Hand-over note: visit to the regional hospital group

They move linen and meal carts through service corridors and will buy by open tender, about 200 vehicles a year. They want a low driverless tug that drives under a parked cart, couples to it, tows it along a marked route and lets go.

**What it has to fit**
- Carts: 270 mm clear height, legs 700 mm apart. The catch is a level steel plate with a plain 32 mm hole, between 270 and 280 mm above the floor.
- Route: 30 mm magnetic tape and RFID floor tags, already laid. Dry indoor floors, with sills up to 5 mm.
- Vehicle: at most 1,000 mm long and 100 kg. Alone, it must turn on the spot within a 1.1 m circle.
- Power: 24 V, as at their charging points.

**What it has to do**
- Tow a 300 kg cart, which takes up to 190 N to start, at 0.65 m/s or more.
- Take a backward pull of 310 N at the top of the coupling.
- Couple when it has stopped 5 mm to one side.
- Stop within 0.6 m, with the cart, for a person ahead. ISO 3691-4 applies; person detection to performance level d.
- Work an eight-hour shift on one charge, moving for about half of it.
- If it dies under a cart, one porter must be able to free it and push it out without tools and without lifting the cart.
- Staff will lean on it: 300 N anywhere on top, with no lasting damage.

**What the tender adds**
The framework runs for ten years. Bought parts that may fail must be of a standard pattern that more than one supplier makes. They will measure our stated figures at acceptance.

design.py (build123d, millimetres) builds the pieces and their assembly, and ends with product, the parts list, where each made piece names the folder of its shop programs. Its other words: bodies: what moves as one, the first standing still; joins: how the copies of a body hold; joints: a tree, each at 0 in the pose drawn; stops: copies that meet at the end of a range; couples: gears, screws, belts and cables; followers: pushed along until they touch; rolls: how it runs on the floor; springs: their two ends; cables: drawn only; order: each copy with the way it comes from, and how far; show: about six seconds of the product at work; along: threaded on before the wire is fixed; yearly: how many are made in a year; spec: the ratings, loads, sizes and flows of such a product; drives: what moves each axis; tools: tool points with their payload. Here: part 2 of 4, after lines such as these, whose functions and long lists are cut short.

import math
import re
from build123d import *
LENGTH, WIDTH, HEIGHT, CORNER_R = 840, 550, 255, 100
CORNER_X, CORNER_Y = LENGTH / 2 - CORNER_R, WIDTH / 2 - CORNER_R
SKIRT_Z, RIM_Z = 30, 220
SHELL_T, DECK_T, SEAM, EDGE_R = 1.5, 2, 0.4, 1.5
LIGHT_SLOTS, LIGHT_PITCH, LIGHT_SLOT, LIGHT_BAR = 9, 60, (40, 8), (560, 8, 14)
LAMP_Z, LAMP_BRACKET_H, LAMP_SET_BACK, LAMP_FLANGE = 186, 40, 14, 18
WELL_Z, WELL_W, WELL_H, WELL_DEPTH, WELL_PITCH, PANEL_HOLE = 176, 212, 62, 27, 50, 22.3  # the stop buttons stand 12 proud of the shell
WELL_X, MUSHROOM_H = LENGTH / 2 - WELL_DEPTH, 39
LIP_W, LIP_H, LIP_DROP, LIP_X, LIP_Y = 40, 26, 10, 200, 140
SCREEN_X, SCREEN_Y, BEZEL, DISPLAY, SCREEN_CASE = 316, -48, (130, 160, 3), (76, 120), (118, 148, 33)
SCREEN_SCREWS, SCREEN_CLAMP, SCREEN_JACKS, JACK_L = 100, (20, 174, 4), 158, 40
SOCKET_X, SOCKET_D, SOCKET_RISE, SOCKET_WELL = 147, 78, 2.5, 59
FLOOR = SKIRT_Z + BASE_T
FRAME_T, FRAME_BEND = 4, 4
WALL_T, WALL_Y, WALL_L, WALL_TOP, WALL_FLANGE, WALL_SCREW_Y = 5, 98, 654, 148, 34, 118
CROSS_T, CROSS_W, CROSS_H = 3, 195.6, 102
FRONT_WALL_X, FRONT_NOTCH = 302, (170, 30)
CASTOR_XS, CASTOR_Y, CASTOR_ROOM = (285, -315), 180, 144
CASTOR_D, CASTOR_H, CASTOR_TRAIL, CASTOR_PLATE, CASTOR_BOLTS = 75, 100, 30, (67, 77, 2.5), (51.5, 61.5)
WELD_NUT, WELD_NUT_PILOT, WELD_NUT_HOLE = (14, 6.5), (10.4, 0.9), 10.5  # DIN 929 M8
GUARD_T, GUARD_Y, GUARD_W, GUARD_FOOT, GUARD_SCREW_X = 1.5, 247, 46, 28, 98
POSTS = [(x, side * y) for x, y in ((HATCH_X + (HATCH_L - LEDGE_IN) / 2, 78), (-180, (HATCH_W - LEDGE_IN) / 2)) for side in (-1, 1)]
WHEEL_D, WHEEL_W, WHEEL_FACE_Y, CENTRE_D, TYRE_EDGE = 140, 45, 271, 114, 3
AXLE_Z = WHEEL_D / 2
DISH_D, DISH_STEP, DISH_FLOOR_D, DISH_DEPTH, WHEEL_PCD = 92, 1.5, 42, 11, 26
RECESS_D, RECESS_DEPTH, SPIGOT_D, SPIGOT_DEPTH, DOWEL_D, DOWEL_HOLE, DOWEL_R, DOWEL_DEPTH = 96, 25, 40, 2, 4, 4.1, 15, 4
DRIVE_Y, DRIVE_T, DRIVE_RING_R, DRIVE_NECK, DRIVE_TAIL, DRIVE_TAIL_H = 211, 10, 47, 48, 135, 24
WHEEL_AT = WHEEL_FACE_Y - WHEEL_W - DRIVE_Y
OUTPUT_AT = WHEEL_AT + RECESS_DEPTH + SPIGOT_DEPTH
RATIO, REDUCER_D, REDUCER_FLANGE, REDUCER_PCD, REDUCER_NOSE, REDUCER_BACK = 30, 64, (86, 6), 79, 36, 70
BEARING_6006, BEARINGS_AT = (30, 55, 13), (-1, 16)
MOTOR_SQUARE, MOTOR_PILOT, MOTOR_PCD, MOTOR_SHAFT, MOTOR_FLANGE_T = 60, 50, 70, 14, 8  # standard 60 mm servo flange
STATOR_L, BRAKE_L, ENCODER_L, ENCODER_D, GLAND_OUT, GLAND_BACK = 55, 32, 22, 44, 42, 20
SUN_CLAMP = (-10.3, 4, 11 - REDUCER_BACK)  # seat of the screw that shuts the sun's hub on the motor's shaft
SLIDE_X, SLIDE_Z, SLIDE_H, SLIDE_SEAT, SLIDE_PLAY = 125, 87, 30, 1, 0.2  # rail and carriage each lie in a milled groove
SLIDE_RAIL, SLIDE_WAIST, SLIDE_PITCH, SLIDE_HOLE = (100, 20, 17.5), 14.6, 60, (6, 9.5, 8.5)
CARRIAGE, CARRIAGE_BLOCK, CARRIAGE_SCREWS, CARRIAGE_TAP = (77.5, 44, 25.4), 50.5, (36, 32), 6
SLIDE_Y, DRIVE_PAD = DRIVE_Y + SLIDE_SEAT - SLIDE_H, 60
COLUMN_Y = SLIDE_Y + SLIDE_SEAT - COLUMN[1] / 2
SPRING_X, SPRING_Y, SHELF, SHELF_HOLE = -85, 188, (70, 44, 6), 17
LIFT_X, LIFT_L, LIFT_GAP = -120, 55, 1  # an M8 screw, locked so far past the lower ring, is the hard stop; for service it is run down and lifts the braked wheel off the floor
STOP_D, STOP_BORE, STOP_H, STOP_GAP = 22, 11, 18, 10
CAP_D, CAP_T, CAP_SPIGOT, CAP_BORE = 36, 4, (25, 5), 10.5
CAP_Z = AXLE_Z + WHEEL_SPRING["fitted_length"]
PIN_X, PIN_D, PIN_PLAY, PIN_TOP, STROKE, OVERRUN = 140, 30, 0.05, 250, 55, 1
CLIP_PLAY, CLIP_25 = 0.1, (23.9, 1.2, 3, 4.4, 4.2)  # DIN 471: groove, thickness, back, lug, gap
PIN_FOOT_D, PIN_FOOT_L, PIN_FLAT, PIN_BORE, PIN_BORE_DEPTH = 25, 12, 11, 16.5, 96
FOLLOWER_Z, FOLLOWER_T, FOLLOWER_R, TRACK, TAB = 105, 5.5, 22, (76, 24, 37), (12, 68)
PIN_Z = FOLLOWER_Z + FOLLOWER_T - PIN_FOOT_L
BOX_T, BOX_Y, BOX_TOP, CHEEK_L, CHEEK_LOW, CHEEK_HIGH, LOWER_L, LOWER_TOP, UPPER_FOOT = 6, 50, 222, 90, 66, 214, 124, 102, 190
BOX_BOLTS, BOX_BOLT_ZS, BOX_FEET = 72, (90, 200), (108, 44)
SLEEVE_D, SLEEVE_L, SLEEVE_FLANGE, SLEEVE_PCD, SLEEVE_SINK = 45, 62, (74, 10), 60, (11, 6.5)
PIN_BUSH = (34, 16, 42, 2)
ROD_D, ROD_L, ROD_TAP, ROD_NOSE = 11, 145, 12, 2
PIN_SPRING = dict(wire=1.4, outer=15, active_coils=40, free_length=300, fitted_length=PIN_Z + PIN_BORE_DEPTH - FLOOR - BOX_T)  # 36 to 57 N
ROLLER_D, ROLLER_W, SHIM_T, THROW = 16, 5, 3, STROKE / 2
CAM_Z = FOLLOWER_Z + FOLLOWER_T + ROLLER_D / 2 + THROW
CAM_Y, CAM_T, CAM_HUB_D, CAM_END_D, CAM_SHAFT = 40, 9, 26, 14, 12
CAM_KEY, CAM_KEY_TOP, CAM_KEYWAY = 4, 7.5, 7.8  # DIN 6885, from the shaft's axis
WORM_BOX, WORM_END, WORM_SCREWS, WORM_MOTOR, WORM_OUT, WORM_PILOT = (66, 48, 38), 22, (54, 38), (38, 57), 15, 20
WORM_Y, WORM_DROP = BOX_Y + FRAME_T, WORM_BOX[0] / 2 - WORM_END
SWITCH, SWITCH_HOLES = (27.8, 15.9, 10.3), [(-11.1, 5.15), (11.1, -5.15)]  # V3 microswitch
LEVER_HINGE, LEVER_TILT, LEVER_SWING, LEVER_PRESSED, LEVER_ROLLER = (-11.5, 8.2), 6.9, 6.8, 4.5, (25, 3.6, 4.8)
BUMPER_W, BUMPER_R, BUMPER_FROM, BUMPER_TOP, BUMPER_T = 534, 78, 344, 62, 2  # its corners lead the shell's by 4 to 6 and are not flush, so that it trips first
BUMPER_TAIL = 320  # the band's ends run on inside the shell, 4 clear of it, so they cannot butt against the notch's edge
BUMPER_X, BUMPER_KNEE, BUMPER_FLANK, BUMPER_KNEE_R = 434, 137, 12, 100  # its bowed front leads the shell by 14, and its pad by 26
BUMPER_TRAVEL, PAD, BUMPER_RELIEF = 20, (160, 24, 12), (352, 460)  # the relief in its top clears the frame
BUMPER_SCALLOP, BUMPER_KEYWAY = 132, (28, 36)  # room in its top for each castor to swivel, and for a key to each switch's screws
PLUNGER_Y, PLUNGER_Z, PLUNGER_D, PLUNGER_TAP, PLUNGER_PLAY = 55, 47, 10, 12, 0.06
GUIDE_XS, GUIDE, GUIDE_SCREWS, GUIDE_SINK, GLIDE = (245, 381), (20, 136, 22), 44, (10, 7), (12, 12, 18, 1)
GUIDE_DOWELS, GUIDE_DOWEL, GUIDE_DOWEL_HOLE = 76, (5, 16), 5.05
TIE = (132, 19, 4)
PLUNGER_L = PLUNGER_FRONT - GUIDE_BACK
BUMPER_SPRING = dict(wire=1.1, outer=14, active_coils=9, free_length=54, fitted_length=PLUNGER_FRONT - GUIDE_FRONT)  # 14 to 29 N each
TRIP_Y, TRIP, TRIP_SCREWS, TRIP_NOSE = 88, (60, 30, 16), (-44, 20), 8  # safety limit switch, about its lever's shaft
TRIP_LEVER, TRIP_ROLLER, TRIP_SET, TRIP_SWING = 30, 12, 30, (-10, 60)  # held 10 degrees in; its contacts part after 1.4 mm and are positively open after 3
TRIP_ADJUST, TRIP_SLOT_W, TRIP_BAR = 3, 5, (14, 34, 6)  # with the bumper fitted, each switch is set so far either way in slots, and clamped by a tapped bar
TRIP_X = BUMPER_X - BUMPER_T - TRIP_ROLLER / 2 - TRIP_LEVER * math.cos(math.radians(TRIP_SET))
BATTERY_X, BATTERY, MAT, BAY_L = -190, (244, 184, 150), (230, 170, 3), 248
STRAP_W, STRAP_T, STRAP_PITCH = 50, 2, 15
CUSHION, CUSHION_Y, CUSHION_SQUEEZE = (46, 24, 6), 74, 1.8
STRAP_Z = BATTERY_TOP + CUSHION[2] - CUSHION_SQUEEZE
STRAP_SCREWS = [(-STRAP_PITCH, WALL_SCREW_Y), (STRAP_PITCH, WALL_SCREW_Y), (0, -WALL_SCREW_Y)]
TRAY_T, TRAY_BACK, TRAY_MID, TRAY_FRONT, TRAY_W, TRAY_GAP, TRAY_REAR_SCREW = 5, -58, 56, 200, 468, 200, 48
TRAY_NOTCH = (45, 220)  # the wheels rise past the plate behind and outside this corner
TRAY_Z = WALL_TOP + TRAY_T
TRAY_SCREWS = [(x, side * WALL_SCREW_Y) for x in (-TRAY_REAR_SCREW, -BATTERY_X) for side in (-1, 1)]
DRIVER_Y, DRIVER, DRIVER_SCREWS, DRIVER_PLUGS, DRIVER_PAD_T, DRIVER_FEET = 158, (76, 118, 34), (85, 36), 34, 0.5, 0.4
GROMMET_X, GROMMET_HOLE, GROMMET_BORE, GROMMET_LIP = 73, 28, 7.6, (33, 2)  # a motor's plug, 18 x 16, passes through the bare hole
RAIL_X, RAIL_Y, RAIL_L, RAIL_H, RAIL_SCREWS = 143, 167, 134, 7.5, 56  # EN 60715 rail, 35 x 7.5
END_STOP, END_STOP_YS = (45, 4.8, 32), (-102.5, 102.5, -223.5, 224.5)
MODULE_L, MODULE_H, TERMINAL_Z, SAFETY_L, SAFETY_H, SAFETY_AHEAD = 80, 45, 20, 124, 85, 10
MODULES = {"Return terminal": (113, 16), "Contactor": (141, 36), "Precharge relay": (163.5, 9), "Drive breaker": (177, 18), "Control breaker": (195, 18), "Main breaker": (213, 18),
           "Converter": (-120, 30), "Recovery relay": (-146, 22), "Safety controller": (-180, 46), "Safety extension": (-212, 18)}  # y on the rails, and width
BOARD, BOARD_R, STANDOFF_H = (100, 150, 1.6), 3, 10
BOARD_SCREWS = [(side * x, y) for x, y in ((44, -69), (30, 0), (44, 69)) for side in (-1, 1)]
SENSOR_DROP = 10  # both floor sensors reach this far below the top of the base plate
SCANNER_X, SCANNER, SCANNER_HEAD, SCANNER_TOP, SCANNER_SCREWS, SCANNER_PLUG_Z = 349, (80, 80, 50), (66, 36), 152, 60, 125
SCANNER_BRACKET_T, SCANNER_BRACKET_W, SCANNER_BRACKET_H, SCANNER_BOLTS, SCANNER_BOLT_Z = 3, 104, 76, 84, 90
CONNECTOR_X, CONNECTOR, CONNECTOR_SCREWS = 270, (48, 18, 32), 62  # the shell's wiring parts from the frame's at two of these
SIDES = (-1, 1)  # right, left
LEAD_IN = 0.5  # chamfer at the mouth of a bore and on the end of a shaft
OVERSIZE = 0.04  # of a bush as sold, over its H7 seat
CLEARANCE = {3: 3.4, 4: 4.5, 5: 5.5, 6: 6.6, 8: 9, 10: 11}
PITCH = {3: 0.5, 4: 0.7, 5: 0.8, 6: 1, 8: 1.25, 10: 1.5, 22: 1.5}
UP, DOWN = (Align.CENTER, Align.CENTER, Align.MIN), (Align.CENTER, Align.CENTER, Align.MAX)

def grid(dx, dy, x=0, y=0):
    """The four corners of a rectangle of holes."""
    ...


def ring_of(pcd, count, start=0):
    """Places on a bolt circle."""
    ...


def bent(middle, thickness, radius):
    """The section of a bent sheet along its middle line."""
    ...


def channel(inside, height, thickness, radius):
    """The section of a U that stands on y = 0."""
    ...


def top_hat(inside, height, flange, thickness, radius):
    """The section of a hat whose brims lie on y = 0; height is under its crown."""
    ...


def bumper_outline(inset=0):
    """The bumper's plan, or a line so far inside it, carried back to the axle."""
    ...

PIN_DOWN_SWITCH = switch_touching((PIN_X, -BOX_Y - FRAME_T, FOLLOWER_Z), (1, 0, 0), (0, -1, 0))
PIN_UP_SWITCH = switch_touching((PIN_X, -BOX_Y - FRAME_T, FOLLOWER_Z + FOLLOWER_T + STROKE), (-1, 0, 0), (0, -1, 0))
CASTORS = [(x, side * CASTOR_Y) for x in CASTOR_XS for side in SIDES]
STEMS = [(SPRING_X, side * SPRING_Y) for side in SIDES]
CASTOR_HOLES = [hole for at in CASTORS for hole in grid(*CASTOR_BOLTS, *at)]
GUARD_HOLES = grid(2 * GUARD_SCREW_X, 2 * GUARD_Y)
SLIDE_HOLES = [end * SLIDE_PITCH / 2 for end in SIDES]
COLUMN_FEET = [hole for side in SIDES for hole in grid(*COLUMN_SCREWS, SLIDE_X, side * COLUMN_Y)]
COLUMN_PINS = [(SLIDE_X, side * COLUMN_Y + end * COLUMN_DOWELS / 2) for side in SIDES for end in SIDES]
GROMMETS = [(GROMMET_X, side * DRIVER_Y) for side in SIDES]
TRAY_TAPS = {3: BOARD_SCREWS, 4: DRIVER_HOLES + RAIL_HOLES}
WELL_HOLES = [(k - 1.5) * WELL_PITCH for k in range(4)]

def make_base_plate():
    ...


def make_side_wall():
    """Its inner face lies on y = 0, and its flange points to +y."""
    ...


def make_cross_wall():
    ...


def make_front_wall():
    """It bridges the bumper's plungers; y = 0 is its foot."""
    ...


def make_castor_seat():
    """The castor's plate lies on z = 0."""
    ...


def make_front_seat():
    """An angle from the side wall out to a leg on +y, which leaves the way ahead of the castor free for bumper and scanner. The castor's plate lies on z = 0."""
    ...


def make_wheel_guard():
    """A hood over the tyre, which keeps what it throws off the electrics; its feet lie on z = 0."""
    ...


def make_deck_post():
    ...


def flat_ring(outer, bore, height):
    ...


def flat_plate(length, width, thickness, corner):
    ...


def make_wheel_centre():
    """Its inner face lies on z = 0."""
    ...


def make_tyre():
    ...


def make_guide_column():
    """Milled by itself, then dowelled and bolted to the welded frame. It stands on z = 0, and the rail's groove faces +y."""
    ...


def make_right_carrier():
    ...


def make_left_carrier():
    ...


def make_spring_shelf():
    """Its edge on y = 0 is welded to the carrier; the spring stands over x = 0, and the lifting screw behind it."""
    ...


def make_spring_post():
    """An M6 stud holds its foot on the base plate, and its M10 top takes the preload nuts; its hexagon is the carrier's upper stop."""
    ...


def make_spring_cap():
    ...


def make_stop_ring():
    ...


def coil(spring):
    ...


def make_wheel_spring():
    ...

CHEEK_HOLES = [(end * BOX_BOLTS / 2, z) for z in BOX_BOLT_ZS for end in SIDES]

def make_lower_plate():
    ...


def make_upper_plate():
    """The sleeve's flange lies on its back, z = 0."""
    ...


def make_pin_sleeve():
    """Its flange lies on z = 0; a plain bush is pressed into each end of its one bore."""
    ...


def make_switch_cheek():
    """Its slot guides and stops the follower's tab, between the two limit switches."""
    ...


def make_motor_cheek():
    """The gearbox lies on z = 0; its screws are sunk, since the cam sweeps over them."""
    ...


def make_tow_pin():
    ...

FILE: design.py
def make_follower():
    """The cam's roller runs along its wide side; its tab keeps it from turning and trips the limit switches."""
    length, near, far = TRACK
    with BuildPart() as follower:
        with BuildSketch() as outline:
            Polygon((-TAB[0] / 2, -TAB[1]), (TAB[0] / 2, -TAB[1]), (TAB[0] / 2, -FOLLOWER_R), (FOLLOWER_R, -FOLLOWER_R), (length / 2, near), (length / 2, far),
                    (-length / 2, far), (-length / 2, near), (-FOLLOWER_R, -FOLLOWER_R), (-TAB[0] / 2, -FOLLOWER_R), align=None)
            fillet(outline.vertices(), 3)
            Circle(PIN_FOOT_D / 2 + 0.1, mode=Mode.SUBTRACT)
            with Locations((0, -PIN_FLAT - 0.1)):
                Rectangle(PIN_FOOT_D, PIN_FOOT_D / 4, align=(Align.CENTER, Align.MAX))
        extrude(amount=FOLLOWER_T)
    return follower.part


def make_cam():
    """A crank whose roller, on the face z = 0, presses the follower down."""
    with BuildPart() as cam:
        with BuildSketch():
            lean = math.asin((CAM_HUB_D - CAM_END_D) / 2 / THROW)
            flank = [(x + d / 2 * math.sin(lean), d / 2 * math.cos(lean)) for x, d in ((0, CAM_HUB_D), (THROW, CAM_END_D))]
            Polygon(*[(x, -y) for x, y in flank], *flank[::-1], align=None)
            Circle(CAM_HUB_D / 2)
            with Locations((THROW, 0)):
                Circle(CAM_END_D / 2)
        extrude(amount=CAM_T)
        with Locations((0, 0, CAM_T)):
            CounterSinkHole(CAM_SHAFT / 2, CAM_SHAFT / 2 + LEAD_IN, counter_sink_angle=90)
        Box(CAM_KEYWAY, CAM_KEY, CAM_T, align=(Align.MIN, Align.CENTER, Align.MIN), mode=Mode.SUBTRACT)
        with Locations((THROW, 0)):
            Hole(5 / 2)
        with Locations(Location((0, 0, CAM_T / 2), (0, -90, 0))):
            Cylinder(4 / 2, CAM_HUB_D, align=UP, mode=Mode.SUBTRACT)  # a set screw, opposite the key, holds it endwise
    return cam.part


def make_spring_rod():
    with BuildPart() as rod:
        Cylinder(ROD_D / 2, ROD_L, align=UP)
        chamfer(rod.edges().group_by(Axis.Z)[-1], ROD_NOSE)
        Cylinder(6 / 2, ROD_TAP, align=UP, mode=Mode.SUBTRACT)
        Cylinder((6 - PITCH[6]) / 2, ROD_TAP + 3, align=UP, mode=Mode.SUBTRACT)
    return rod.part


def make_pin_spring():
    return coil(PIN_SPRING)


# ================================================================ bumper
def bumper_plan(start):
    with BuildSketch() as plan:
        add(bumper_outline())
        Rectangle(2 * start, LENGTH, mode=Mode.SUBTRACT)
    return plan.sketch


def make_bumper_band():
    with BuildPart() as band:
        with BuildSketch(Plane.XY.offset(SKIRT_Z)):
            add(bumper_plan(BUMPER_TAIL))
            add(bumper_outline(BUMPER_T), mode=Mode.SUBTRACT)
        extrude(amount=BUMPER_TOP - BUMPER_T - SKIRT_Z)
        with Locations(*[Location((BUMPER_X, side * PLUNGER_Y, PLUNGER_Z), (0, 90, 0)) for side in SIDES]):
            Hole(CLEARANCE[5] / 2)
    return band.part


def make_bumper_top():
    with BuildPart() as top:
        with BuildSketch():
            add(bumper_plan(BUMPER_FROM))
            RectangleRounded(2 * BUMPER_RELIEF[0], BUMPER_RELIEF[1], 4, mode=Mode.SUBTRACT)
        extrude(amount=BUMPER_T)
        fillet(top.edges().group_by(Axis.Z)[-1].filter_by(lambda e: e.center().X > BUMPER_RELIEF[0] + 1), EDGE_R)  # the dressed weld
        with BuildSketch():
            with Locations((CASTOR_XS[0] + BUMPER_TRAVEL, 0)), GridLocations(0, 2 * CASTOR_Y, 1, 2):
                Circle(BUMPER_SCALLOP / 2)
            with Locations((BUMPER_RELIEF[0], 0)), GridLocations(0, 2 * TRIP_Y, 1, 2):
                RectangleRounded(*BUMPER_KEYWAY, 4)
        extrude(amount=BUMPER_T, mode=Mode.SUBTRACT)
    return top.part


def make_bumper_pad():
    with BuildPart() as pad:
        with BuildSketch():
            SlotOverall(*PAD[:2])
            with GridLocations(2 * PLUNGER_Y, 0, 2, 1):  # the plungers' screws lie sunk in these
                Circle(6, mode=Mode.SUBTRACT)
        extrude(amount=PAD[2])
    return pad.part


def make_plunger():
    """A ground rod between the bumper's two ties."""
    with BuildPart() as plunger:
        Cylinder((PLUNGER_D - PLUNGER_PLAY) / 2, PLUNGER_L, align=UP)
        chamfer(plunger.edges().filter_by(GeomType.CIRCLE), LEAD_IN)
        with Locations(Rot(180, 0, 0), Pos(0, 0, PLUNGER_L)):
            Hole(5 / 2, PLUNGER_TAP)
            Hole((5 - PITCH[5]) / 2, PLUNGER_TAP + 3)
    return plunger.part


def make_plunger_guide():
    """A dowelled cross bar with the bores for both plungers. The bushes of the two bars stand 146 apart, so a hit on a corner does not jam them."""
    with BuildPart() as guide:
        Box(*GUIDE, align=UP)
        with Locations(*[Location((0, side * PLUNGER_Y, PLUNGER_Z - FLOOR), (0, 90, 0)) for side in SIDES]):
            Hole(GLIDE[0] / 2)
        chamfer(guide.edges().filter_by(GeomType.CIRCLE).group_by(Axis.X)[-1], GLIDE[3])
        with Locations((0, 0, GUIDE[2])):
            with GridLocations(0, GUIDE_SCREWS, 1, 2):
                CounterBoreHole(CLEARANCE[5] / 2, GUIDE_SINK[0] / 2, GUIDE_SINK[1])
            with GridLocations(0, GUIDE_DOWELS, 1, 2):
                Hole(GUIDE_DOWEL_HOLE / 2)
    return guide.part


def make_bumper_tie():
    with BuildPart() as tie:
        with BuildSketch():
            RectangleRounded(*TIE[:2], 3)
            with GridLocations(2 * PLUNGER_Y, 0, 2, 1):
                Circle(CLEARANCE[5] / 2, mode=Mode.SUBTRACT)
        extrude(amount=TIE[2])
    return tie.part


def make_switch_bar():
    """The nut of both screws of a bumper switch; it slides with them under the base plate's slots."""
    with BuildPart() as bar:
        with BuildSketch():
            RectangleRounded(*TRIP_BAR[:2], 3)
            with GridLocations(0, TRIP_SCREWS[1], 1, 2):
                Circle(4 / 2, mode=Mode.SUBTRACT)
        extrude(amount=TRIP_BAR[2])
    return bar.part


def make_bumper_spring():
    return coil(BUMPER_SPRING)


# ================================================================ carriers of the electrics
def make_electrical_plate():
    with BuildPart() as plate:
        with BuildSketch() as outline:
            with Locations((TRAY_BACK, 0)):
                Rectangle(TRAY_FRONT - TRAY_BACK, TRAY_W, align=(Align.MIN, Align.CENTER))
            with Locations((TRAY_MID, 0)):  # it forks round the pin module
                Rectangle(TRAY_FRONT, TRAY_GAP, align=(Align.MIN, Align.CENTER), mode=Mode.SUBTRACT)
            with Locations(*[(TRAY_NOTCH[0], side * (TRAY_NOTCH[1] + WHEEL_W / 2)) for side in SIDES]):
                Rectangle(WHEEL_D, WHEEL_W, align=(Align.MAX, Align.CENTER), mode=Mode.SUBTRACT)
            fillet(outline.vertices(), 3)
            with Locations(*TRAY_SCREWS):
                Circle(CLEARANCE[5] / 2, mode=Mode.SUBTRACT)
            with Locations(*GROMMETS):
                Circle(GROMMET_HOLE / 2, mode=Mode.SUBTRACT)
            for thread, holes in TRAY_TAPS.items():
                with Locations(*holes):
                    Circle(thread / 2, mode=Mode.SUBTRACT)
        extrude(amount=TRAY_T)
    return plate.part


def make_controller_board():
    with BuildPart() as board:
        with BuildSketch():
            RectangleRounded(*BOARD[:2], BOARD_R)
            with Locations(*BOARD_SCREWS):
                Circle(3.2 / 2, mode=Mode.SUBTRACT)
        extrude(amount=BOARD[2])
    return board.part


def make_battery_strap():
    with BuildPart() as strap:
        extrude(Plane.YZ * top_hat(2 * WALL_Y, STRAP_Z - WALL_TOP, WALL_FLANGE - STRAP_T, STRAP_T, STRAP_T), STRAP_W / 2, both=True)
        with Locations(*STRAP_SCREWS):
            Hole(CLEARANCE[5] / 2)
    return strap.part


def make_battery_cushion():
    """As cut, before the strap squeezes it; it takes up the pack's tolerance and presses it on its mat."""
    return flat_plate(*CUSHION, 3)


def make_battery_mat():
    return flat_plate(*MAT, 8)


def make_scanner_bracket():
    """Its back lies on x = 0, and the scanner hangs under z = 0; the slots level the scanner, and a driver reaches them through the front slot."""
    t, reach = SCANNER_BRACKET_T, SCANNER_X - FRONT_WALL_X
    with BuildPart() as bracket:
        extrude(Plane.XZ * bent([(t / 2, t - SCANNER_BRACKET_H), (t / 2, t / 2), (reach + SCANNER[0] / 2, t / 2)], t, t), SCANNER_BRACKET_W / 2, both=True)
        with Locations(*grid(SCANNER_SCREWS, SCANNER_SCREWS, reach)):
            Hole(CLEARANCE[4] / 2)
        with BuildSketch(Plane.YZ), Locations(*[(side * SCANNER_BOLTS / 2, SCANNER_BOLT_Z - SCANNER_TOP) for side in SIDES]):
            SlotOverall(10, CLEARANCE[5], rotation=90)
        extrude(amount=t, mode=Mode.SUBTRACT)
    return bracket.part


# ================================================================ bought: servo motor and reducer
def make_reducer_housing():
    with BuildPart() as housing:
        Cylinder(REDUCER_D / 2 - 0.01, REDUCER_NOSE, align=UP)
        chamfer(housing.edges().group_by(Axis.Z)[-1], 1)
        Cylinder(REDUCER_FLANGE[0] / 2, REDUCER_FLANGE[1], align=DOWN)
        Cylinder(REDUCER_D / 2, REDUCER_BACK, align=DOWN)
        with BuildSketch(Plane.XY.offset(-REDUCER_BACK)):
            RectangleRounded(MOTOR_SQUARE, MOTOR_SQUARE, 5)
        extrude(amount=24)
        with Locations(*ring_of(REDUCER_PCD, 8, 22.5)):
            Hole(CLEARANCE[4] / 2)
        with Locations((0, 0, REDUCER_NOSE)):
            Hole(BEARING_6006[1] / 2, REDUCER_NOSE + 46)
        with Locations(Location((0, 0, -REDUCER_BACK), (180, 0, 0))):
            CounterBoreHole(17, MOTOR_PILOT / 2, 4)
            with Locations(*ring_of(MOTOR_PCD, 4, 45)):
                Hole(5 / 2, 12)
        with Locations(Location(SUN_CLAMP, (-90, 0, 0))):
            Cylinder(4, MOTOR_SQUARE, align=UP, mode=Mode.SUBTRACT)  # way in for the key
    return housing.part


def make_reducer_output():
    """Planet carrier and wheel flange."""
    with BuildPart() as output:
        with Locations((0, 0, OUTPUT_AT)):
            Cylinder(SPIGOT_D / 2 - 0.01, OUTPUT_AT - BEARINGS_AT[1] - BEARING_6006[2], align=DOWN)
        chamfer(output.edges().group_by(Axis.Z)[-1], 0.5)
        with Locations((0, 0, BEARINGS_AT[0])):
            Cylinder(BEARING_6006[0] / 2 - 0.02, REDUCER_NOSE, align=UP)
        with Locations((0, 0, BEARINGS_AT[0] - 0.2)):
            Cylinder(BEARING_6006[0] / 2 - 0.02, 1, align=UP)
            Cylinder(BEARING_6006[1] / 2 - 2, 38, align=DOWN)
        with Locations((0, 0, -20)):
            Hole(5.2, 20)
        with Locations((0, 0, OUTPUT_AT)):
            with PolarLocations(WHEEL_PCD / 2, 4):
                Hole(6 / 2, 11)
            with Locations(*ring_of(2 * DOWEL_R, 1, 45)):
                Hole(DOWEL_D / 2, 7)
    return output.part


def make_reducer_sun():
    """Sun pinion with the slit hub that takes the motor's keyed shaft."""
    with BuildPart() as sun:
        with Locations((0, 0, 5 - REDUCER_BACK)):
            Cylinder(16.5, 24, align=UP)
            Cylinder(5, 44, align=UP)
            Cylinder(MOTOR_SHAFT / 2, 21, align=UP, mode=Mode.SUBTRACT)
            Box(9.2, 5, 21, align=(Align.MIN, Align.CENTER, Align.MIN), mode=Mode.SUBTRACT)
            Box(17, 1, 21, align=(Align.MAX, Align.CENTER, Align.MIN), mode=Mode.SUBTRACT)
        with Locations(Location(SUN_CLAMP, (-90, 0, 0))):
            Cylinder(3.7, 15, align=UP, mode=Mode.SUBTRACT)
            Cylinder(CLEARANCE[4] / 2, SUN_CLAMP[1], align=DOWN, mode=Mode.SUBTRACT)
            Cylinder(4 / 2, 22, align=DOWN, mode=Mode.SUBTRACT)
    return sun.part


def make_reducer_bearing():
    bore, outer, width = BEARING_6006
    with BuildPart() as bearing:
        add(flat_ring(outer, bore, width))
        with Locations((0, 0, 0), (0, 0, width - 0.6)):
            add(flat_ring(outer - 7, bore + 8, 0.6), mode=Mode.SUBTRACT)
    return bearing.part


def make_reducer_seal():
    return flat_ring(BEARING_6006[1] + 0.4, SPIGOT_D - 1.2, 6)  # as it is before fitting


def motor_section():
    with BuildSketch() as section:
        Rectangle(MOTOR_SQUARE, MOTOR_SQUARE)
        Rectangle(MOTOR_SQUARE, MOTOR_SQUARE, rotation=45, mode=Mode.INTERSECT)
    return section.sketch


def make_motor_stator():
    """Its flange lies on z = 0, and the gland of the power cable points forward."""
    with BuildPart() as stator:
        with BuildSketch():
            RectangleRounded(MOTOR_SQUARE, MOTOR_SQUARE, 5)
        extrude(amount=-MOTOR_FLANGE_T)
        extrude(motor_section(), STATOR_L, dir=(0, 0, -1))
        Cylinder(MOTOR_PILOT / 2 - 0.01, 3, align=UP)
        with Locations(Location((0, 0, -GLAND_BACK), (0, 90, 0))):
            Cylinder(7, GLAND_OUT, align=UP)
        with Locations(*ring_of(MOTOR_PCD, 4, 45)):
            Hole(CLEARANCE[5] / 2)
        Hole(MOTOR_SHAFT / 2 + 0.05)
        with Locations((0, 0, -MOTOR_FLANGE_T)):
            Hole(16, STATOR_L - 2 * MOTOR_FLANGE_T)
    return stator.part


def make_motor_rotor():
    with BuildPart() as rotor:
        Cylinder(MOTOR_SHAFT / 2, 25, align=UP)
        Cylinder(MOTOR_SHAFT / 2, STATOR_L + BRAKE_L + ENCODER_L / 2, align=DOWN)
        with Locations((0, 0, 7)):
            Box(9, 5, 16, align=(Align.MIN, Align.CENTER, Align.MIN))
        with Locations((0, 0, -STATOR_L / 2)):
            Cylinder(15.5, STATOR_L - 2 * MOTOR_FLANGE_T - 0.4)
    return rotor.part


def make_motor_brake():
    with BuildPart() as brake:
        extrude(motor_section(), BRAKE_L, dir=(0, 0, -1))
        chamfer(brake.edges().group_by(Axis.Z)[0], 1.5)
        with Locations(Location((0, 0, -BRAKE_L / 2), (0, 90, 0))):
            Cylinder(5, GLAND_OUT, align=UP)  # gland of the coil's own cable
        Hole(MOTOR_SHAFT / 2 + 0.1)
    return brake.part


def make_motor_encoder():
    with BuildPart() as encoder:
        Cylinder(ENCODER_D / 2, ENCODER_L, align=DOWN)
        fillet(encoder.edges().group_by(Axis.Z)[0], 3)
        with Locations(Location((0, 0, -ENCODER_L / 2), (0, 90, 0))):
            Cylinder(5, GLAND_OUT - 10, align=UP)
        Hole(MOTOR_SHAFT / 2 + 0.1, ENCODER_L / 2 + 1)
    return encoder.part


# ================================================================ bought: castor, slide, bushes and pin drive
def make_castor_plate():
    with BuildPart() as plate:
        add(Pos(0, 0, -CASTOR_PLATE[2]) * flat_plate(*CASTOR_PLATE, 6))
        with Locations(*grid(*CASTOR_BOLTS)):
            Hole(8.2 / 2)
        with Locations((0, 0, -CASTOR_PLATE[2])):
            Cone(23, 18, 4.2, align=DOWN)  # upper ball race
            Cylinder(5, 12, align=DOWN)  # king pin
        with Locations((0, 0, -14.2)):
            Cone(4.8, 7.4, 2.4, align=DOWN)
    return plate.part


def make_castor_fork():
    crown, axle = -11.5, (-CASTOR_TRAIL, CASTOR_D / 2 - CASTOR_H)
    with BuildPart() as fork:
        extrude(Plane.YZ * Pos(0, crown) * Rot(0, 0, 180) * channel(32, CASTOR_H, 2.5, 3.75), CASTOR_D, both=True)
        with BuildSketch(Plane.XZ):
            Polygon((25, crown), (-25, crown), (axle[0] - 10, axle[1] + 2), (axle[0] + 7, axle[1] - 7), (25, crown - 9), align=None)
            with Locations(axle):
                Circle(10.4)
        extrude(amount=CASTOR_D, both=True, mode=Mode.INTERSECT)
        with Locations((0, 0, crown)):
            Cone(25, 23, 4.6, align=UP)  # lower ball race
        Hole(5.1, -2 * crown)
        with Locations(Location((axle[0], 0, axle[1]), (90, 0, 0))):
            Cylinder(4, 48)
        for side in SIDES:  # axle bolt's head and nut
            with BuildSketch(Plane((axle[0], side * 18.5, axle[1]), (1, 0, 0), (0, side, 0))):
                RegularPolygon(6.4, 6, major_radius=False)
            extrude(amount=5)
    return fork.part


def make_castor_wheel():
    with BuildPart() as wheel:
        Cylinder(CASTOR_D / 2, 25)
        fillet(wheel.edges().filter_by(GeomType.CIRCLE), 4)
        with Locations((0, 0, -12.5), (0, 0, 12.5)):
            Cylinder(CASTOR_D / 3, 15, mode=Mode.SUBTRACT)
        Cylinder(9, 31.6)
        Hole(4.1)
    return wheel.part


def flanged_bush(bore, outer, length, flange, thickness):
    with BuildPart() as bush:
        Cylinder(outer / 2, length - thickness, align=DOWN)
        Cylinder(flange / 2, thickness, align=UP)
        Hole(bore / 2)
        chamfer(bush.edges().group_by(Axis.Z)[0], 0.3)
    return bush.part


def slide_section(play):
    """The profile rail's section, grown by the play."""
    side, waist, height = SLIDE_RAIL[1] / 2 + play, SLIDE_WAIST / 2 + play, SLIDE_RAIL[2] + play
    half = [(side, -play), (side, 8), (waist, 10), (waist, 12), (side, 14), (side, height - 1), (side - 1, height)]
    with BuildSketch(Plane.YZ) as section:
        Polygon(*half, *[(-y, z) for y, z in half[::-1]], align=None)
    return section.sketch


def make_slide_rail():
    """It lies on z = 0 and runs along x."""
    hole, head, sink = SLIDE_HOLE
    with BuildPart() as rail:
        extrude(slide_section(0), SLIDE_RAIL[0] / 2, both=True)
        with Locations(*[(x, 0, SLIDE_RAIL[2]) for x in SLIDE_HOLES]):
            CounterBoreHole(hole / 2, head / 2, sink)
    return rail.part


def make_slide_carriage():
    length, width, height = CARRIAGE
    with BuildPart() as carriage:
        with Locations((0, 0, SLIDE_H)):
            Box(CARRIAGE_BLOCK, width, height, align=DOWN)
        chamfer(carriage.edges().filter_by(Axis.X).group_by(Axis.Z)[-1], 0.6)
        with Locations((0, 0, SLIDE_H - height)):
            Box(length, width - 1.3, height - 1.3, align=UP)  # end caps
        extrude(slide_section(0.15), length / 2, both=True, mode=Mode.SUBTRACT)
        with Locations(*[(x, y, SLIDE_H) for x, y in grid(*CARRIAGE_SCREWS)]):
            Hole(5 / 2, CARRIAGE_TAP)
    return carriage.part


def make_worm_gearbox():
    """Its mounting face lies on z = 0, with the motor toward -x."""
    with BuildPart() as gearbox:
        add(Pos(-WORM_DROP, 0, -WORM_BOX[2]) * flat_plate(*WORM_BOX, 3))
        Cylinder(WORM_PILOT / 2 - 0.2, 2, align=UP)
        with Locations(Location((WORM_END - WORM_BOX[0], 0, -WORM_BOX[2] / 2), (0, -90, 0))):
            Cylinder(WORM_MOTOR[0] / 2, WORM_MOTOR[1], align=UP)
            Box(3, 20, WORM_MOTOR[1] + 6, align=UP)  # terminals
        Hole(CAM_SHAFT / 2 + 0.05)
        with Locations(*grid(*WORM_SCREWS, -WORM_DROP)):
            Hole(4 / 2, 6)
    return gearbox.part


def make_worm_shaft():
    with BuildPart() as shaft:
        with Locations((0, 0, WORM_OUT)):
            Cylinder(CAM_SHAFT / 2 - 0.01, WORM_OUT + WORM_BOX[2], align=DOWN)
        chamfer(shaft.edges().filter_by(GeomType.CIRCLE), 0.4)
        with Locations((0, 0, WORM_OUT - 1)):
            Box(CAM_KEY_TOP, CAM_KEY - 0.02, 10, align=(Align.MAX, Align.CENTER, Align.MAX))  # key
    return shaft.part


def make_switch_body():
    length, height, thickness = SWITCH
    with BuildPart() as body:
        add(flat_plate(*SWITCH, 1))
        with Locations(*[(*LEVER_HINGE, z) for z in (1.2, thickness - 1.2)]):
            Box(3, 2, 2.4)  # ears of the lever's pin
        with Locations((*LEVER_HINGE, thickness / 2)):
            Cylinder(0.8, thickness - 2, mode=Mode.SUBTRACT)
        with Locations(*SWITCH_HOLES):
            Hole(3.1 / 2)
        with Locations((-9, -height / 2, thickness / 2)):
            Box(0.5, 16, 4.8)  # common
        with Locations(*[(length / 2, y, thickness / 2) for y in (4.5, -1.5)]):
            Box(16, 0.5, 4.8)  # normally closed, normally open
    return body.part


def make_switch_lever():
    """About its pin."""
    length, rise, roller = LEVER_ROLLER
    with BuildPart() as lever:
        Cylinder(0.7, SWITCH[2] - 2.2)
        with Locations((length / 2, 0.65)):
            Box(length, 0.5, 4.4)
        with Locations((length, rise / 2 + 0.3)):
            Box(3, rise - 0.6, 4.4)
        with Locations((length, rise)):
            Cylinder(roller / 2, 3.2)
    return lever.part


def make_trip_switch():
    """It lies on z = 0, with its lever's shaft on the z axis and its gland toward -x."""
    length, _, height = TRIP
    with BuildPart() as body:
        add(Pos(TRIP_NOSE - length / 2, 0) * flat_plate(*TRIP, 3))
        with Locations(Location((TRIP_NOSE - length, 0, height / 2), (0, -90, 0))):
            Cylinder(6, 8, align=UP)
        with Locations((TRIP_SCREWS[0], 0)), GridLocations(0, TRIP_SCREWS[1], 1, 2):
            Hole(4.3 / 2)
        with Locations((0, 0, height)):
            Hole(3.05, 12)
    return body.part


def make_trip_lever():
    """It points along x, and its plastic roller hangs beside the switch."""
    height = TRIP[2]
    with BuildPart() as lever:
        with BuildSketch(Plane.XY.offset(height + 1)):
            SlotCenterPoint((TRIP_LEVER / 2, 0), (TRIP_LEVER, 0), 9)
            Circle(6)
        extrude(amount=4)
        with Locations((0, 0, height + 1)):
            Cylinder(3, 12.9, align=DOWN)
        with Locations((TRIP_LEVER, 0, height + 1)):
            Cylinder(TRIP_ROLLER / 2, 7, align=DOWN)
    return lever.part


# ================================================================ bought: electrics
def make_screen_case():
    with BuildPart() as case:
        add(flat_plate(*BEZEL, 3))
        chamfer(case.edges().group_by(Axis.Z)[-1], 0.8)
        add(Pos(0, 0, -SCREEN_CASE[2]) * flat_plate(*SCREEN_CASE, 3))
        with Locations((0, 0, BEZEL[2])):
            Box(*DISPLAY, 1.2, align=DOWN, mode=Mode.SUBTRACT)
        with Locations(Location((0, 0, -SCREEN_CASE[2]), (180, 0, 0))):
            with GridLocations(0, SCREEN_SCREWS, 1, 2):
                Hole(4 / 2, 8)
            with Locations((-40, 0)):
                Box(10, 20, 5, align=UP)  # socket
    return case.part


def make_screen_glass():
    with BuildPart() as glass:
        Box(*DISPLAY, 1, align=UP)
    return glass.part


def make_battery():
    length, _, height = BATTERY
    with BuildPart() as pack:
        add(flat_plate(*BATTERY, 8))
        fillet(pack.edges().group_by(Axis.Z)[-1], 3)
        for side in SIDES:
            extrude(Plane.YZ.offset(side * 55) * Pos(0, height + 22) * Rot(0, 0, 180) * channel(80, 23, 5, 4), 8, both=True)  # handles
        with Locations((length / 2 - 24, 60, height)):
            Box(36, 36, 16, align=UP)  # keyed 120 A plug
        with Locations(*[(24 - length / 2, -y, height) for y in WELL_HOLES[:2]]):
            Box(24, 18, 16, align=UP)  # charge and enable plugs
    return pack.part


def make_driver():
    with BuildPart() as driver:
        add(flat_plate(*DRIVER, 2))
        add(flat_plate(DRIVER_SCREWS[0] + 9, DRIVER_SCREWS[1] + 12, 3, 3))
        with GridLocations(DRIVER_SCREWS[0], 0, 2, 1):
            Box(8, DRIVER_SCREWS[1] + 8, DRIVER_FEET, align=DOWN)  # feet, which leave the pad squeezed by a fifth
        with Locations(*grid(*DRIVER_SCREWS)):
            Hole(CLEARANCE[4] / 2)
        with Locations(*[(DRIVER[0] / 2, k * DRIVER_PLUGS, 21) for k in (0, 1)], (-DRIVER[0] / 2, 0, 21)):
            Box(20, 18, 16)  # plugs for motor, supply and the safety controller's cable
        with Locations((0, 0, DRIVER[2])):
            with GridLocations(40, 0, 2, 1):
                Box(10, 18, 6, align=UP)  # CAN and encoder plugs
            with Locations((0, -38), (0, 38)), GridLocations(8, 0, 8, 1):
                Box(3, 34, 4, align=DOWN, mode=Mode.SUBTRACT)  # fins
    return driver.part


def make_rail():
    with BuildPart() as rail:
        extrude(Plane.XZ * Pos(0, RAIL_H) * Rot(0, 0, 180) * top_hat(25, RAIL_H - 1, 4.5, 1, 0.5), RAIL_L / 2, both=True)
        with GridLocations(0, RAIL_SCREWS, 1, 2):
            Hole(CLEARANCE[4] / 2)
    return rail.part

def rail_module(name):
    """A DIN 43880 housing; the rail's lips lie under z = 0."""
    width = MODULES[name][1] - 0.2
    with BuildPart() as module:
        with Locations((0, 0, -3)):
            Box(MODULE_L, width, MODULE_H + 3, align=UP)
            Box(45, width, MODULE_H + 18, align=UP)
        Box(35, width, 1, align=DOWN, mode=Mode.SUBTRACT)
        Box(29, width, 3, align=DOWN, mode=Mode.SUBTRACT)
        with Locations((0, 0, MODULE_H)), GridLocations(MODULE_L - 17, 12, 2, max(int(width // 12), 1)):
            Hole(3, 6)  # terminal screws
        if "breaker" in name:
            with Locations((5, 0, MODULE_H + 15)):
                Box(8, width - 6, 8, align=UP)
    return module.part


def safety_module(name):
    """The safety controller or its extension. It lies low, to go under the hatch; the rail's lips lie under z = 0."""
    width = MODULES[name][1] - 0.2
    with BuildPart() as controller:
        with Locations((SAFETY_AHEAD, 0, -3)):
            Box(SAFETY_L, width, SAFETY_H + 3, align=UP)
        chamfer(controller.edges().filter_by(Axis.Y).group_by(Axis.Z)[-1], 6)
        Box(35, width, 1, align=DOWN, mode=Mode.SUBTRACT)
        Box(29, width, 3, align=DOWN, mode=Mode.SUBTRACT)
        with Locations((SAFETY_AHEAD, 0, SAFETY_H)), GridLocations(SAFETY_L - 24, 5, 2, int(width // 5.5)):
            Hole(1.6, 6)  # terminal screws
    return controller.part


def make_end_stop():
    with BuildPart() as stop:
        with Locations((0, 0, -3)):
            Box(*END_STOP, align=UP)
        Box(35, END_STOP[1], 1, align=DOWN, mode=Mode.SUBTRACT)
        Box(29, END_STOP[1], 3, align=DOWN, mode=Mode.SUBTRACT)
    return stop.part


def floor_sensor(size, screws, turn):
    """It hangs in a window of the base plate by two ears on z = 0."""
    with BuildPart() as sensor:
        add(Pos(0, 0, -SENSOR_DROP) * flat_plate(*size, 3))
        with BuildSketch():
            SlotCenterToCenter(screws, 12, rotation=turn)
        extrude(amount=4)
        with Locations(*ring_of(screws, 2, turn)):
            Hole(CLEARANCE[4] / 2)
        Cylinder(5, size[2] - SENSOR_DROP + 10, align=UP)  # M12 socket
    return sensor.part


def eared_case(size, screws):
    """A closed unit with two screw ears on z = 0 and a keyed socket on its top."""
    with BuildPart() as case:
        add(flat_plate(*size, 3))
        chamfer(case.edges().group_by(Axis.Z)[-1], 1)
        with BuildSketch():
            SlotCenterToCenter(screws, 12)
        extrude(amount=4)
        with GridLocations(screws, 0, 2, 1):
            Hole(CLEARANCE[4] / 2)
        with Locations((0, 0, size[2])):
            Box(18, 10, 6, align=UP)
    return case.part


def make_scanner_body():
    with BuildPart() as body:
        add(Pos(0, 0, -SCANNER[2]) * flat_plate(*SCANNER, 6))
        with Locations(*grid(SCANNER_SCREWS, SCANNER_SCREWS)):
            Hole(4 / 2, 8)
        with Locations(Location((0, 0, SCANNER_PLUG_Z - SCANNER_TOP), (90, 0, 0))):
            Cylinder(6, SCANNER[1] + 16)  # M12 sockets: the safety circuit on the right, the signal outputs on the left
    return body.part


def make_scanner_head():
    with BuildPart() as head:
        Cone(SCANNER_HEAD[0] / 2 - 4, SCANNER_HEAD[0] / 2, SCANNER_HEAD[1], align=DOWN)
        fillet(head.edges().group_by(Axis.Z)[0], 3)
    return head.part


def make_light_bar():
    with BuildPart() as bar:
        Box(*LIGHT_BAR)
    return bar.part


def panel_device(head, rise, depth, bore=0, sink=0):
    """A unit for a 22.3 panel hole, which seats on z = 0."""
    with BuildPart() as device:
        Cylinder(head / 2, rise, align=UP)
        fillet(device.edges().group_by(Axis.Z)[-1], min(rise / 3, (head - bore) / 6))
        Cylinder(22 / 2, depth, align=DOWN)
        if bore:
            with Locations((0, 0, rise)):
                Hole(bore / 2, sink)
    return device.part


def make_stop_head():
    with BuildPart() as head:
        with Locations((0, 0, MUSHROOM_H)):
            Cylinder(20, 19, align=DOWN)
        fillet(head.edges().group_by(Axis.Z)[-1], 9)
        with Locations((0, 0, 8)):
            Cylinder(9, 13, align=UP)
    return head.part


def make_stop_contacts():
    with BuildPart() as contacts:
        with Locations((0, 0, -13)):
            Box(29.5, 29.5, 6, align=DOWN)
            with GridLocations(10, 0, 2, 1):
                Box(9.7, 38, 34, align=DOWN)
    return contacts.part


def make_button_cap():
    with BuildPart() as cap:
        with Locations((0, 0, 5)):
            Cylinder(9, 6, align=UP)
        fillet(cap.edges().group_by(Axis.Z)[-1], 1)
    return cap.part


def make_key_lock():
    with BuildPart() as lock:
        with Locations((0, 0, 1)):
            Cylinder(9, 10, align=UP)
            Box(16, 2, 16, align=UP)
        with Locations(Location((0, 0, 24), (90, 0, 0))):
            Cylinder(11, 2)
    return lock.part


def make_panel_nut():
    with BuildPart() as ring:
        Cylinder(29 / 2, 5, align=DOWN)
        with PolarLocations(15, 12):
            Hole(1.5)
        Hole(22 / 2)
    return ring.part


def make_grommet():
    """It is slit, goes round a motor's cable once the plug is through, and grips it above the loop that follows the suspension. Its barb catches under z = 0."""
    outer, bore, lip, top = GROMMET_HOLE / 2, GROMMET_BORE / 2, GROMMET_LIP[0] / 2, TRAY_T + GROMMET_LIP[1]
    with BuildPart() as grommet:
        with BuildSketch(Plane.XZ):
            Polygon((bore, -4), (outer - 1, -4), (outer + 0.7, -0.8), (outer + 0.7, 0), (outer, 0), (outer, TRAY_T), (lip, TRAY_T), (lip, top), (bore + 1, top),
                    (bore, top - 2), align=None)
        revolve(axis=Axis.Z)
        Box(lip, 0.3, 4 * TRAY_T, align=(Align.MIN, Align.CENTER, Align.CENTER), mode=Mode.SUBTRACT)
    return grommet.part


def make_connector():
    """A socket with two ears on z = 0, and its plug latched in from above."""
    length, width, height = CONNECTOR
    with BuildPart() as connector:
        with BuildSketch():
            SlotCenterToCenter(CONNECTOR_SCREWS, 12)
        extrude(amount=4)
        add(flat_plate(length, width, height / 2 + 2, 2))
        add(flat_plate(length - 3, width - 3, height, 2))
        with Locations((0, 0, height / 2)):
            Box(10, width + 4, 12, align=UP)  # latches
        with GridLocations(CONNECTOR_SCREWS, 0, 2, 1):
            Hole(CLEARANCE[4] / 2)
    return connector.part


# ================================================================ bought: fasteners
SOCKET_HEADS = {3: (5.5, 2.5), 4: (7, 3), 5: (8.5, 4), 6: (10, 5), 8: (13, 6)}  # ISO 4762: head, key
WASHERS = {3: (7, 0.5), 5: (10, 1)}  # ISO 7089: outside, thickness


def socket_screw(d, length):
    head, key = SOCKET_HEADS[d]
    with BuildPart() as screw:
        Cylinder(head / 2, d, align=UP)
        Cylinder(d / 2, length, align=DOWN)
        chamfer(screw.edges().group_by(Axis.Z)[0] + screw.edges().group_by(Axis.Z)[-1], d / 10)
        with BuildSketch(Plane.XY.offset(d)):
            RegularPolygon(key / 2, 6, major_radius=False)
        extrude(amount=-0.55 * d, mode=Mode.SUBTRACT)
    return screw.part


def washer_screw(d, length):
    outer, thickness = WASHERS[d]
    with BuildPart() as screw:
        Cylinder(outer / 2, thickness, align=UP)
        add(Pos(0, 0, thickness) * socket_screw(d, length))
    return screw.part


def countersunk_screw(d, length):
    with BuildPart() as screw:
        Cone(d / 2, 1.12 * d, 0.62 * d, align=DOWN)
        Cylinder(d / 2, length, align=DOWN)
        with BuildSketch():
            RegularPolygon(0.3 * d, 6, major_radius=False)
        extrude(amount=-0.4 * d, mode=Mode.SUBTRACT)
    return screw.part


def set_screw(d, length):
    with BuildPart() as screw:
        Cylinder(d / 2, length, align=DOWN)
        chamfer(screw.edges().group_by(Axis.Z)[0], 0.12 * d)
        with BuildSketch():
            RegularPolygon(d / 4, 6, major_radius=False)
        extrude(amount=-0.6 * d, mode=Mode.SUBTRACT)
    return screw.part


def hexagon_bolt(d, length, flats, head):
    with BuildPart() as bolt:
        with BuildSketch():
            RegularPolygon(flats / 2, 6, major_radius=False)
        extrude(amount=head)
        Cylinder(d / 2, length, align=DOWN)
        chamfer(bolt.edges().group_by(Axis.Z)[0], 0.12 * d)
    return bolt.part


def tapping_screw(d, length):
    with BuildPart() as screw:
        Cylinder(0.95 * d, 0.83 * d, align=UP)
        fillet(screw.edges().group_by(Axis.Z)[-1], 0.35 * d)
        Cylinder(d / 2, length - 0.8 * d, align=DOWN)
        with Locations((0, 0, -length)):
            Cone(0.1 * d, d / 2, 0.8 * d, align=UP)
    return screw.part


def nut(d, flats, height):
    with BuildPart() as part:
        with BuildSketch():
            RegularPolygon(flats / 2, 6, major_radius=False)
            Circle(d / 2, mode=Mode.SUBTRACT)
        extrude(amount=height)
    return part.part


def make_weld_nut():
    """As it is once welded, with its pilot under z = 0."""
    with BuildPart() as part:
        add(nut(8, *WELD_NUT))
        add(Pos(0, 0, -WELD_NUT_PILOT[1]) * flat_ring(WELD_NUT_PILOT[0], 8, WELD_NUT_PILOT[1]))
    return part.part


def make_standoff():
    with BuildPart() as standoff:
        add(nut(3, 5.5, STANDOFF_H))
        Cylinder(3 / 2, 4, align=UP)
        Cylinder(3 / 2, 6, align=DOWN)
    return standoff.part


def dowel(d, length):
    with BuildPart() as pin:
        Cylinder(d / 2, length, align=UP)
        chamfer(pin.edges().filter_by(GeomType.CIRCLE), min(d / 10, 0.2 if d > length else 0.5))
    return pin.part


def circlip(groove, thickness, back, lug, gap):
    with BuildPart() as clip:
        with BuildSketch():
            with Locations((0, 0.2 * back)):
                Circle(groove / 2 + 0.8 * back)
            Rectangle(3 * gap, groove, align=(Align.CENTER, Align.MAX))
            Circle(groove / 2 + lug, mode=Mode.INTERSECT)
            Circle(groove / 2, mode=Mode.SUBTRACT)
            Rectangle(gap, groove, align=(Align.CENTER, Align.MAX), mode=Mode.SUBTRACT)
            with Locations(*[(side * gap, -(groove + lug) / 2 + 0.6) for side in SIDES]):
                Circle(0.85, mode=Mode.SUBTRACT)
        extrude(amount=thickness)
    return clip.part


# ================================================================ places
def on(holes, z, place=Location()):
    """Upright places at these holes."""
    return [place * Pos(x, y, z) for x, y in holes]


def under(holes, z, place=Location()):
    """The same, upside down."""
    return [spot * Rot(180, 0, 0) for spot in on(holes, z, place)]


def outward(side, x, y, z):
    """A place whose z axis points out of that side."""
    return Location((x, side * y, z), (-90 * side, 0, 0))


def lever_on(switch, pressed):
    return switch * Pos(*LEVER_HINGE, SWITCH[2] / 2) * Rot(0, 0, LEVER_TILT - pressed)


ENDS = [Rot(0, 0, 0), Rot(0, 0, 180)]  # front and rear, or right and left
DRIVES = [outward(side, 0, DRIVE_Y, AXLE_Z) for side in SIDES]
MOTORS = [drive * Pos(0, 0, -REDUCER_BACK) for drive in DRIVES]
SUN_SCREWS = [drive * Location(SUN_CLAMP, (-90, 0, 0)) for drive in DRIVES]
SLIDES = [outward(side, SLIDE_X, SLIDE_Y, SLIDE_Z) * Rot(0, 0, 90) for side in SIDES]
LIFTS = [(LIFT_X, side * SPRING_Y) for side in SIDES]
FLIPS = [Rot(0, 0, 0), Rot(180, 0, 0)]
CORNERS = [turn * Pos(CORNER_X, -CORNER_Y, 0) for turn in (Rot(0, 0, 0), Rot(180, 0, 0), Rot(0, 180, 0), Rot(0, 0, 180))]  # front right, front left, rear right, rear left
LAMP_OUT = (CORNER_R - 1.5 * SHELL_T - LAMP_SET_BACK) / math.sqrt(2) + SHELL_T / 2
LAMPS = [Pos(0, 0, LAMP_Z) * corner * Plane((0, 0, 0), z_dir=(1, -1, 0)).offset(LAMP_OUT).location for corner in CORNERS]
WELLS = [end * Location((WELL_X, 0, WELL_Z), (0, 90, 0)) for end in ENDS]
ANTENNA, RELEASE, SOUNDER, FRONT_STOP, CHARGER, KEY, START, REAR_STOP = [well * Pos(0, y) for well in WELLS for y in WELL_HOLES]
PANEL = [ANTENNA, RELEASE, SOUNDER, FRONT_STOP, CHARGER, KEY, START, REAR_STOP, *LAMPS]
SOCKET = Pos(SOCKET_X, 0, HEIGHT)
SCREEN = Pos(SCREEN_X, SCREEN_Y, HEIGHT)
SCREEN_BACK, JACKS = SCREEN * Pos(0, 0, -SCREEN_CASE[2] - SCREEN_CLAMP[2]), [(0, side * SCREEN_JACKS / 2) for side in SIDES]
CAM = Plane((PIN_X, CAM_Y, CAM_Z), (0, 0, -1), (0, 1, 0)).location
WORM = Plane((PIN_X, WORM_Y, CAM_Z), (0, 0, 1), (0, -1, 0)).location
FORWARD, BACKWARD = Rot(0, 90, 0), Rot(0, -90, 0)
ACROSS = Plane.YZ.location
PLUNGERS = [Pos(0, side * PLUNGER_Y, PLUNGER_Z) for side in SIDES]
GUIDES = [Pos(x, 0, FLOOR) * end for x, end in zip(GUIDE_XS, ENDS[::-1])]  # rear and front
TRIPS = [Pos(TRIP_X, side * TRIP_Y, FLOOR) for side in SIDES]
CONNECTORS = [Pos(end * CONNECTOR_X, -WALL_SCREW_Y, WALL_TOP) for end in SIDES[::-1]]  # front and rear
RADIO = Pos(CONNECTOR_X, WALL_SCREW_Y, WALL_TOP)
SWITCHES = [PIN_DOWN_SWITCH, PIN_UP_SWITCH]
LIPS = [end * place for end in ENDS for place in [*[Location((side * LIP_X, WIDTH / 2 - DECK_T, RIM_Z - LIP_DROP), (90, 0, 0)) for side in SIDES],
                                                  Pos(LENGTH / 2 - 2 * DECK_T, LIP_Y, RIM_Z - LIP_DROP) * ACROSS]]


def copies(places, piece):
    return [place * piece for place in places]


def on_rail(name):
    return Pos(RAIL_X, MODULES[name][0], TRAY_Z + RAIL_H) * (safety_module(name) if "Safety" in name else rail_module(name))


if __name__ == "__main__":
    assembly = Compound(children=[
        Pos(0, 0, SKIRT_Z) * make_base_plate(),  # Base plate-1
        *copies([end * Pos(0, WALL_Y, FLOOR) for end in ENDS[::-1]], make_side_wall()),  # Side wall
        *copies([Pos(BATTERY_X + end * (BAY_L + CROSS_T) / 2 - CROSS_T / 2, 0, FLOOR + CROSS_H / 2) * ACROSS for end in SIDES], make_cross_wall()),  # Cross wall
        Pos(FRONT_WALL_X - WALL_T, 0, FLOOR) * ACROSS * make_front_wall(),  # Front wall-1
        *copies([place * end for place, end in zip(on(CASTORS[:2], CASTOR_H), ENDS[::-1])], make_front_seat()),  # Front seat
        *copies(on(CASTORS[2:], CASTOR_H), make_castor_seat()),  # Castor seat
        *copies(on(CASTOR_HOLES, CASTOR_H + FRAME_T), make_weld_nut()),  # Weld nut
        *copies(on(POSTS, FLOOR), make_deck_post()),  # Deck post
        *copies(on(CASTORS, CASTOR_H), make_castor_plate()),  # Castor plate
        *copies(on(CASTORS, CASTOR_H), make_castor_fork()),  # Castor fork
        *copies([Location((x - CASTOR_TRAIL, y, CASTOR_D / 2), (90, 0, 0)) for x, y in CASTORS], make_castor_wheel()),  # Castor wheel
        *copies(under(CASTOR_HOLES, CASTOR_H - CASTOR_PLATE[2]), socket_screw(8, 16)),  # Castor bolt
        *copies([Pos(SLIDE_X, side * COLUMN_Y, FLOOR) * end for side, end in zip(SIDES, ENDS[::-1])], make_guide_column()),  # Guide column
        *copies(on(COLUMN_PINS, SKIRT_Z), dowel(*GUIDE_DOWEL)),  # Column dowel
        *copies(under(COLUMN_FEET, SKIRT_Z), socket_screw(6, 20)),  # Column screw
        *copies(SLIDES, make_slide_rail()),  # Slide rail
        *copies([spot for place in SLIDES for spot in on([(x, 0) for x in SLIDE_HOLES], SLIDE_RAIL[2] - SLIDE_HOLE[2], place)], socket_screw(5, 20)),  # Slide screw
        *copies(SLIDES, make_slide_carriage()),  # Slide carriage
        DRIVES[0] * make_right_carrier(),  # Right carrier-1
        DRIVES[1] * make_left_carrier(),  # Left carrier-1
        *copies([spot for place in SLIDES for spot in on(grid(*CARRIAGE_SCREWS), DRIVE_Y + DRIVE_T - SLIDE_Y, place)], socket_screw(5, 14)),  # Carriage screw
        *copies([Pos(SPRING_X, side * DRIVE_Y, AXLE_Z - SHELF[2] / 2) * flip for side, flip in zip(SIDES, FLIPS[::-1])], make_spring_shelf()),  # Spring shelf
        *copies(on(LIFTS, FLOOR + STOP_GAP + LIFT_GAP + LIFT_L), hexagon_bolt(8, LIFT_L, 13, 5.3)),  # Lifting screw
        *copies(on(LIFTS, AXLE_Z), nut(8, 13, 4)),  # Lifting nut
        *copies(on([(0, side * GUARD_Y) for side in SIDES], FLOOR), make_wheel_guard()),  # Wheel guard
        *copies(on(GUARD_HOLES, FLOOR + GUARD_T), socket_screw(5, 8)),  # Guard screw
        *copies(DRIVES, make_reducer_housing()),  # Reducer housing
        *copies(DRIVES, make_reducer_output()),  # Reducer output
        *copies(DRIVES, make_reducer_sun()),  # Reducer sun
        *copies(SUN_SCREWS, socket_screw(4, 12)),  # Sun screw
        *copies([drive * Pos(0, 0, z) for drive in DRIVES for z in BEARINGS_AT], make_reducer_bearing()),  # Reducer bearing
        *copies([drive * Pos(0, 0, REDUCER_NOSE - 6) for drive in DRIVES], make_reducer_seal()),  # Reducer seal
        *copies([spot for drive in DRIVES for spot in under(ring_of(REDUCER_PCD, 8, 22.5), -REDUCER_FLANGE[1], drive)], socket_screw(4, 16)),  # Reducer screw
        *copies(MOTORS, make_motor_stator()),  # Motor stator
        *copies(MOTORS, make_motor_rotor()),  # Motor rotor
        *copies([motor * Pos(0, 0, -STATOR_L) for motor in MOTORS], make_motor_brake()),  # Motor brake
        *copies([motor * Pos(0, 0, -STATOR_L - BRAKE_L) for motor in MOTORS], make_motor_encoder()),  # Motor encoder
        *copies([spot for motor in MOTORS for spot in under(ring_of(MOTOR_PCD, 4, 45), -MOTOR_FLANGE_T, motor)], socket_screw(5, 16)),  # Motor screw
        *copies([drive * Pos(0, 0, WHEEL_AT) for drive in DRIVES], make_wheel_centre()),  # Wheel centre
        *copies([drive * Pos(0, 0, WHEEL_AT) for drive in DRIVES], make_tyre()),  # Tyre
        *copies([spot for drive in DRIVES for spot in on(ring_of(2 * DOWEL_R, 1, 45), OUTPUT_AT - 7, drive)], dowel(DOWEL_D, 10)),  # Wheel dowel
        *copies([spot for drive in DRIVES for spot in on(ring_of(WHEEL_PCD, 4), WHEEL_AT + WHEEL_W - DISH_DEPTH, drive)], socket_screw(6, 16)),  # Wheel screw
        *copies(on(STEMS, FLOOR), make_spring_post()),  # Spring post
        *copies(under(STEMS, SKIRT_Z), set_screw(6, 16)),  # Post stud
        *copies(on(STEMS, FLOOR) + on(STEMS, AXLE_Z + STOP_GAP), make_stop_ring()),  # Stop ring
        *copies(on(STEMS, AXLE_Z), make_wheel_spring()),  # Wheel spring
        *copies(on(STEMS, CAP_Z), make_spring_cap()),  # Spring cap
        *copies(on(STEMS, CAP_Z + CAP_T) + on(STEMS, CAP_Z + CAP_T + 5), nut(10, 16, 5)),  # Preload nut
        Pos(PIN_X, 0, FLOOR) * make_lower_plate(),  # Lower plate-1
        Location((PIN_X, 0, BOX_TOP), (180, 0, 0)) * make_upper_plate(),  # Upper plate-1
        Location((PIN_X, -BOX_Y, 0), (90, 0, 0)) * make_switch_cheek(),  # Switch cheek-1
        Location((PIN_X, WORM_Y, 0), (90, 0, 0)) * make_motor_cheek(),  # Motor cheek-1
        *copies(on(grid(*BOX_FEET, PIN_X), FLOOR + BOX_T), socket_screw(6, 12)),  # Foot screw
        *copies([outward(side, PIN_X + x, WORM_Y, z) for side in SIDES for x, z in CHEEK_HOLES], socket_screw(6, 10)),  # Housing screw
        Pos(PIN_X, 0, BOX_TOP) * make_pin_sleeve(),  # Pin sleeve-1
        *copies([Pos(PIN_X, 0, BOX_TOP + SLEEVE_FLANGE[1] - SLEEVE_L / 2) * flip * Pos(0, 0, SLEEVE_L / 2) for flip in FLIPS], flanged_bush(PIN_D, PIN_BUSH[0] + OVERSIZE, *PIN_BUSH[1:])),  # Pin bush
        *copies(on(ring_of(SLEEVE_PCD, 4, 45), BOX_TOP + SLEEVE_FLANGE[1] - SLEEVE_SINK[1], Pos(PIN_X, 0)), socket_screw(6, 10)),  # Bush screw
        Pos(PIN_X, 0, PIN_Z) * make_tow_pin(),  # Tow pin-1
        Pos(PIN_X, 0, FOLLOWER_Z) * make_follower(),  # Follower-1
        Pos(PIN_X, 0, FOLLOWER_Z - CLIP_25[1]) * circlip(*CLIP_25),  # Pin circlip-1
        Pos(PIN_X, 0, FLOOR + BOX_T) * make_spring_rod(),  # Spring rod-1
        Pos(PIN_X, 0, FLOOR + BOX_T) * make_pin_spring(),  # Pin spring-1
        Location((PIN_X, 0, FLOOR), (180, 0, 0)) * socket_screw(6, 12),  # Rod screw-1
        WORM * make_worm_gearbox(),  # Pin motor-1
        WORM * make_worm_shaft(),  # Pin motor shaft-1
        *copies(on(grid(*WORM_SCREWS, -WORM_DROP), FRAME_T, WORM), countersunk_screw(4, 8)),  # Pin motor screw
        CAM * make_cam(),  # Cam-1
        Pos(PIN_X, CAM_Y + CAM_T / 2, CAM_Z + CAM_SHAFT / 2 + 6) * set_screw(4, 6),  # Cam set screw-1
        CAM * Pos(THROW, 0, -SHIM_T) * flat_ring(8, 5, SHIM_T),  # Roller shim-1
        CAM * Pos(THROW, 0, -SHIM_T - ROLLER_W) * flat_ring(8.5, 5, ROLLER_W),  # Roller inner ring-1
        CAM * Pos(THROW, 0, -SHIM_T - ROLLER_W) * flat_ring(ROLLER_D, 8.7, ROLLER_W),  # Roller-1
        CAM * Location((THROW, 0, -SHIM_T - ROLLER_W), (180, 0, 0)) * socket_screw(5, 16),  # Roller screw-1
        *copies(SWITCHES, make_switch_body()),  # Switch
        *copies([lever_on(switch, pressed) for switch, pressed in zip(SWITCHES, (LEVER_PRESSED, 0))], make_switch_lever()),  # Switch lever
        *copies([spot for switch in SWITCHES for spot in on(SWITCH_HOLES, SWITCH[2], switch)], washer_screw(3, 14)),  # Switch screw
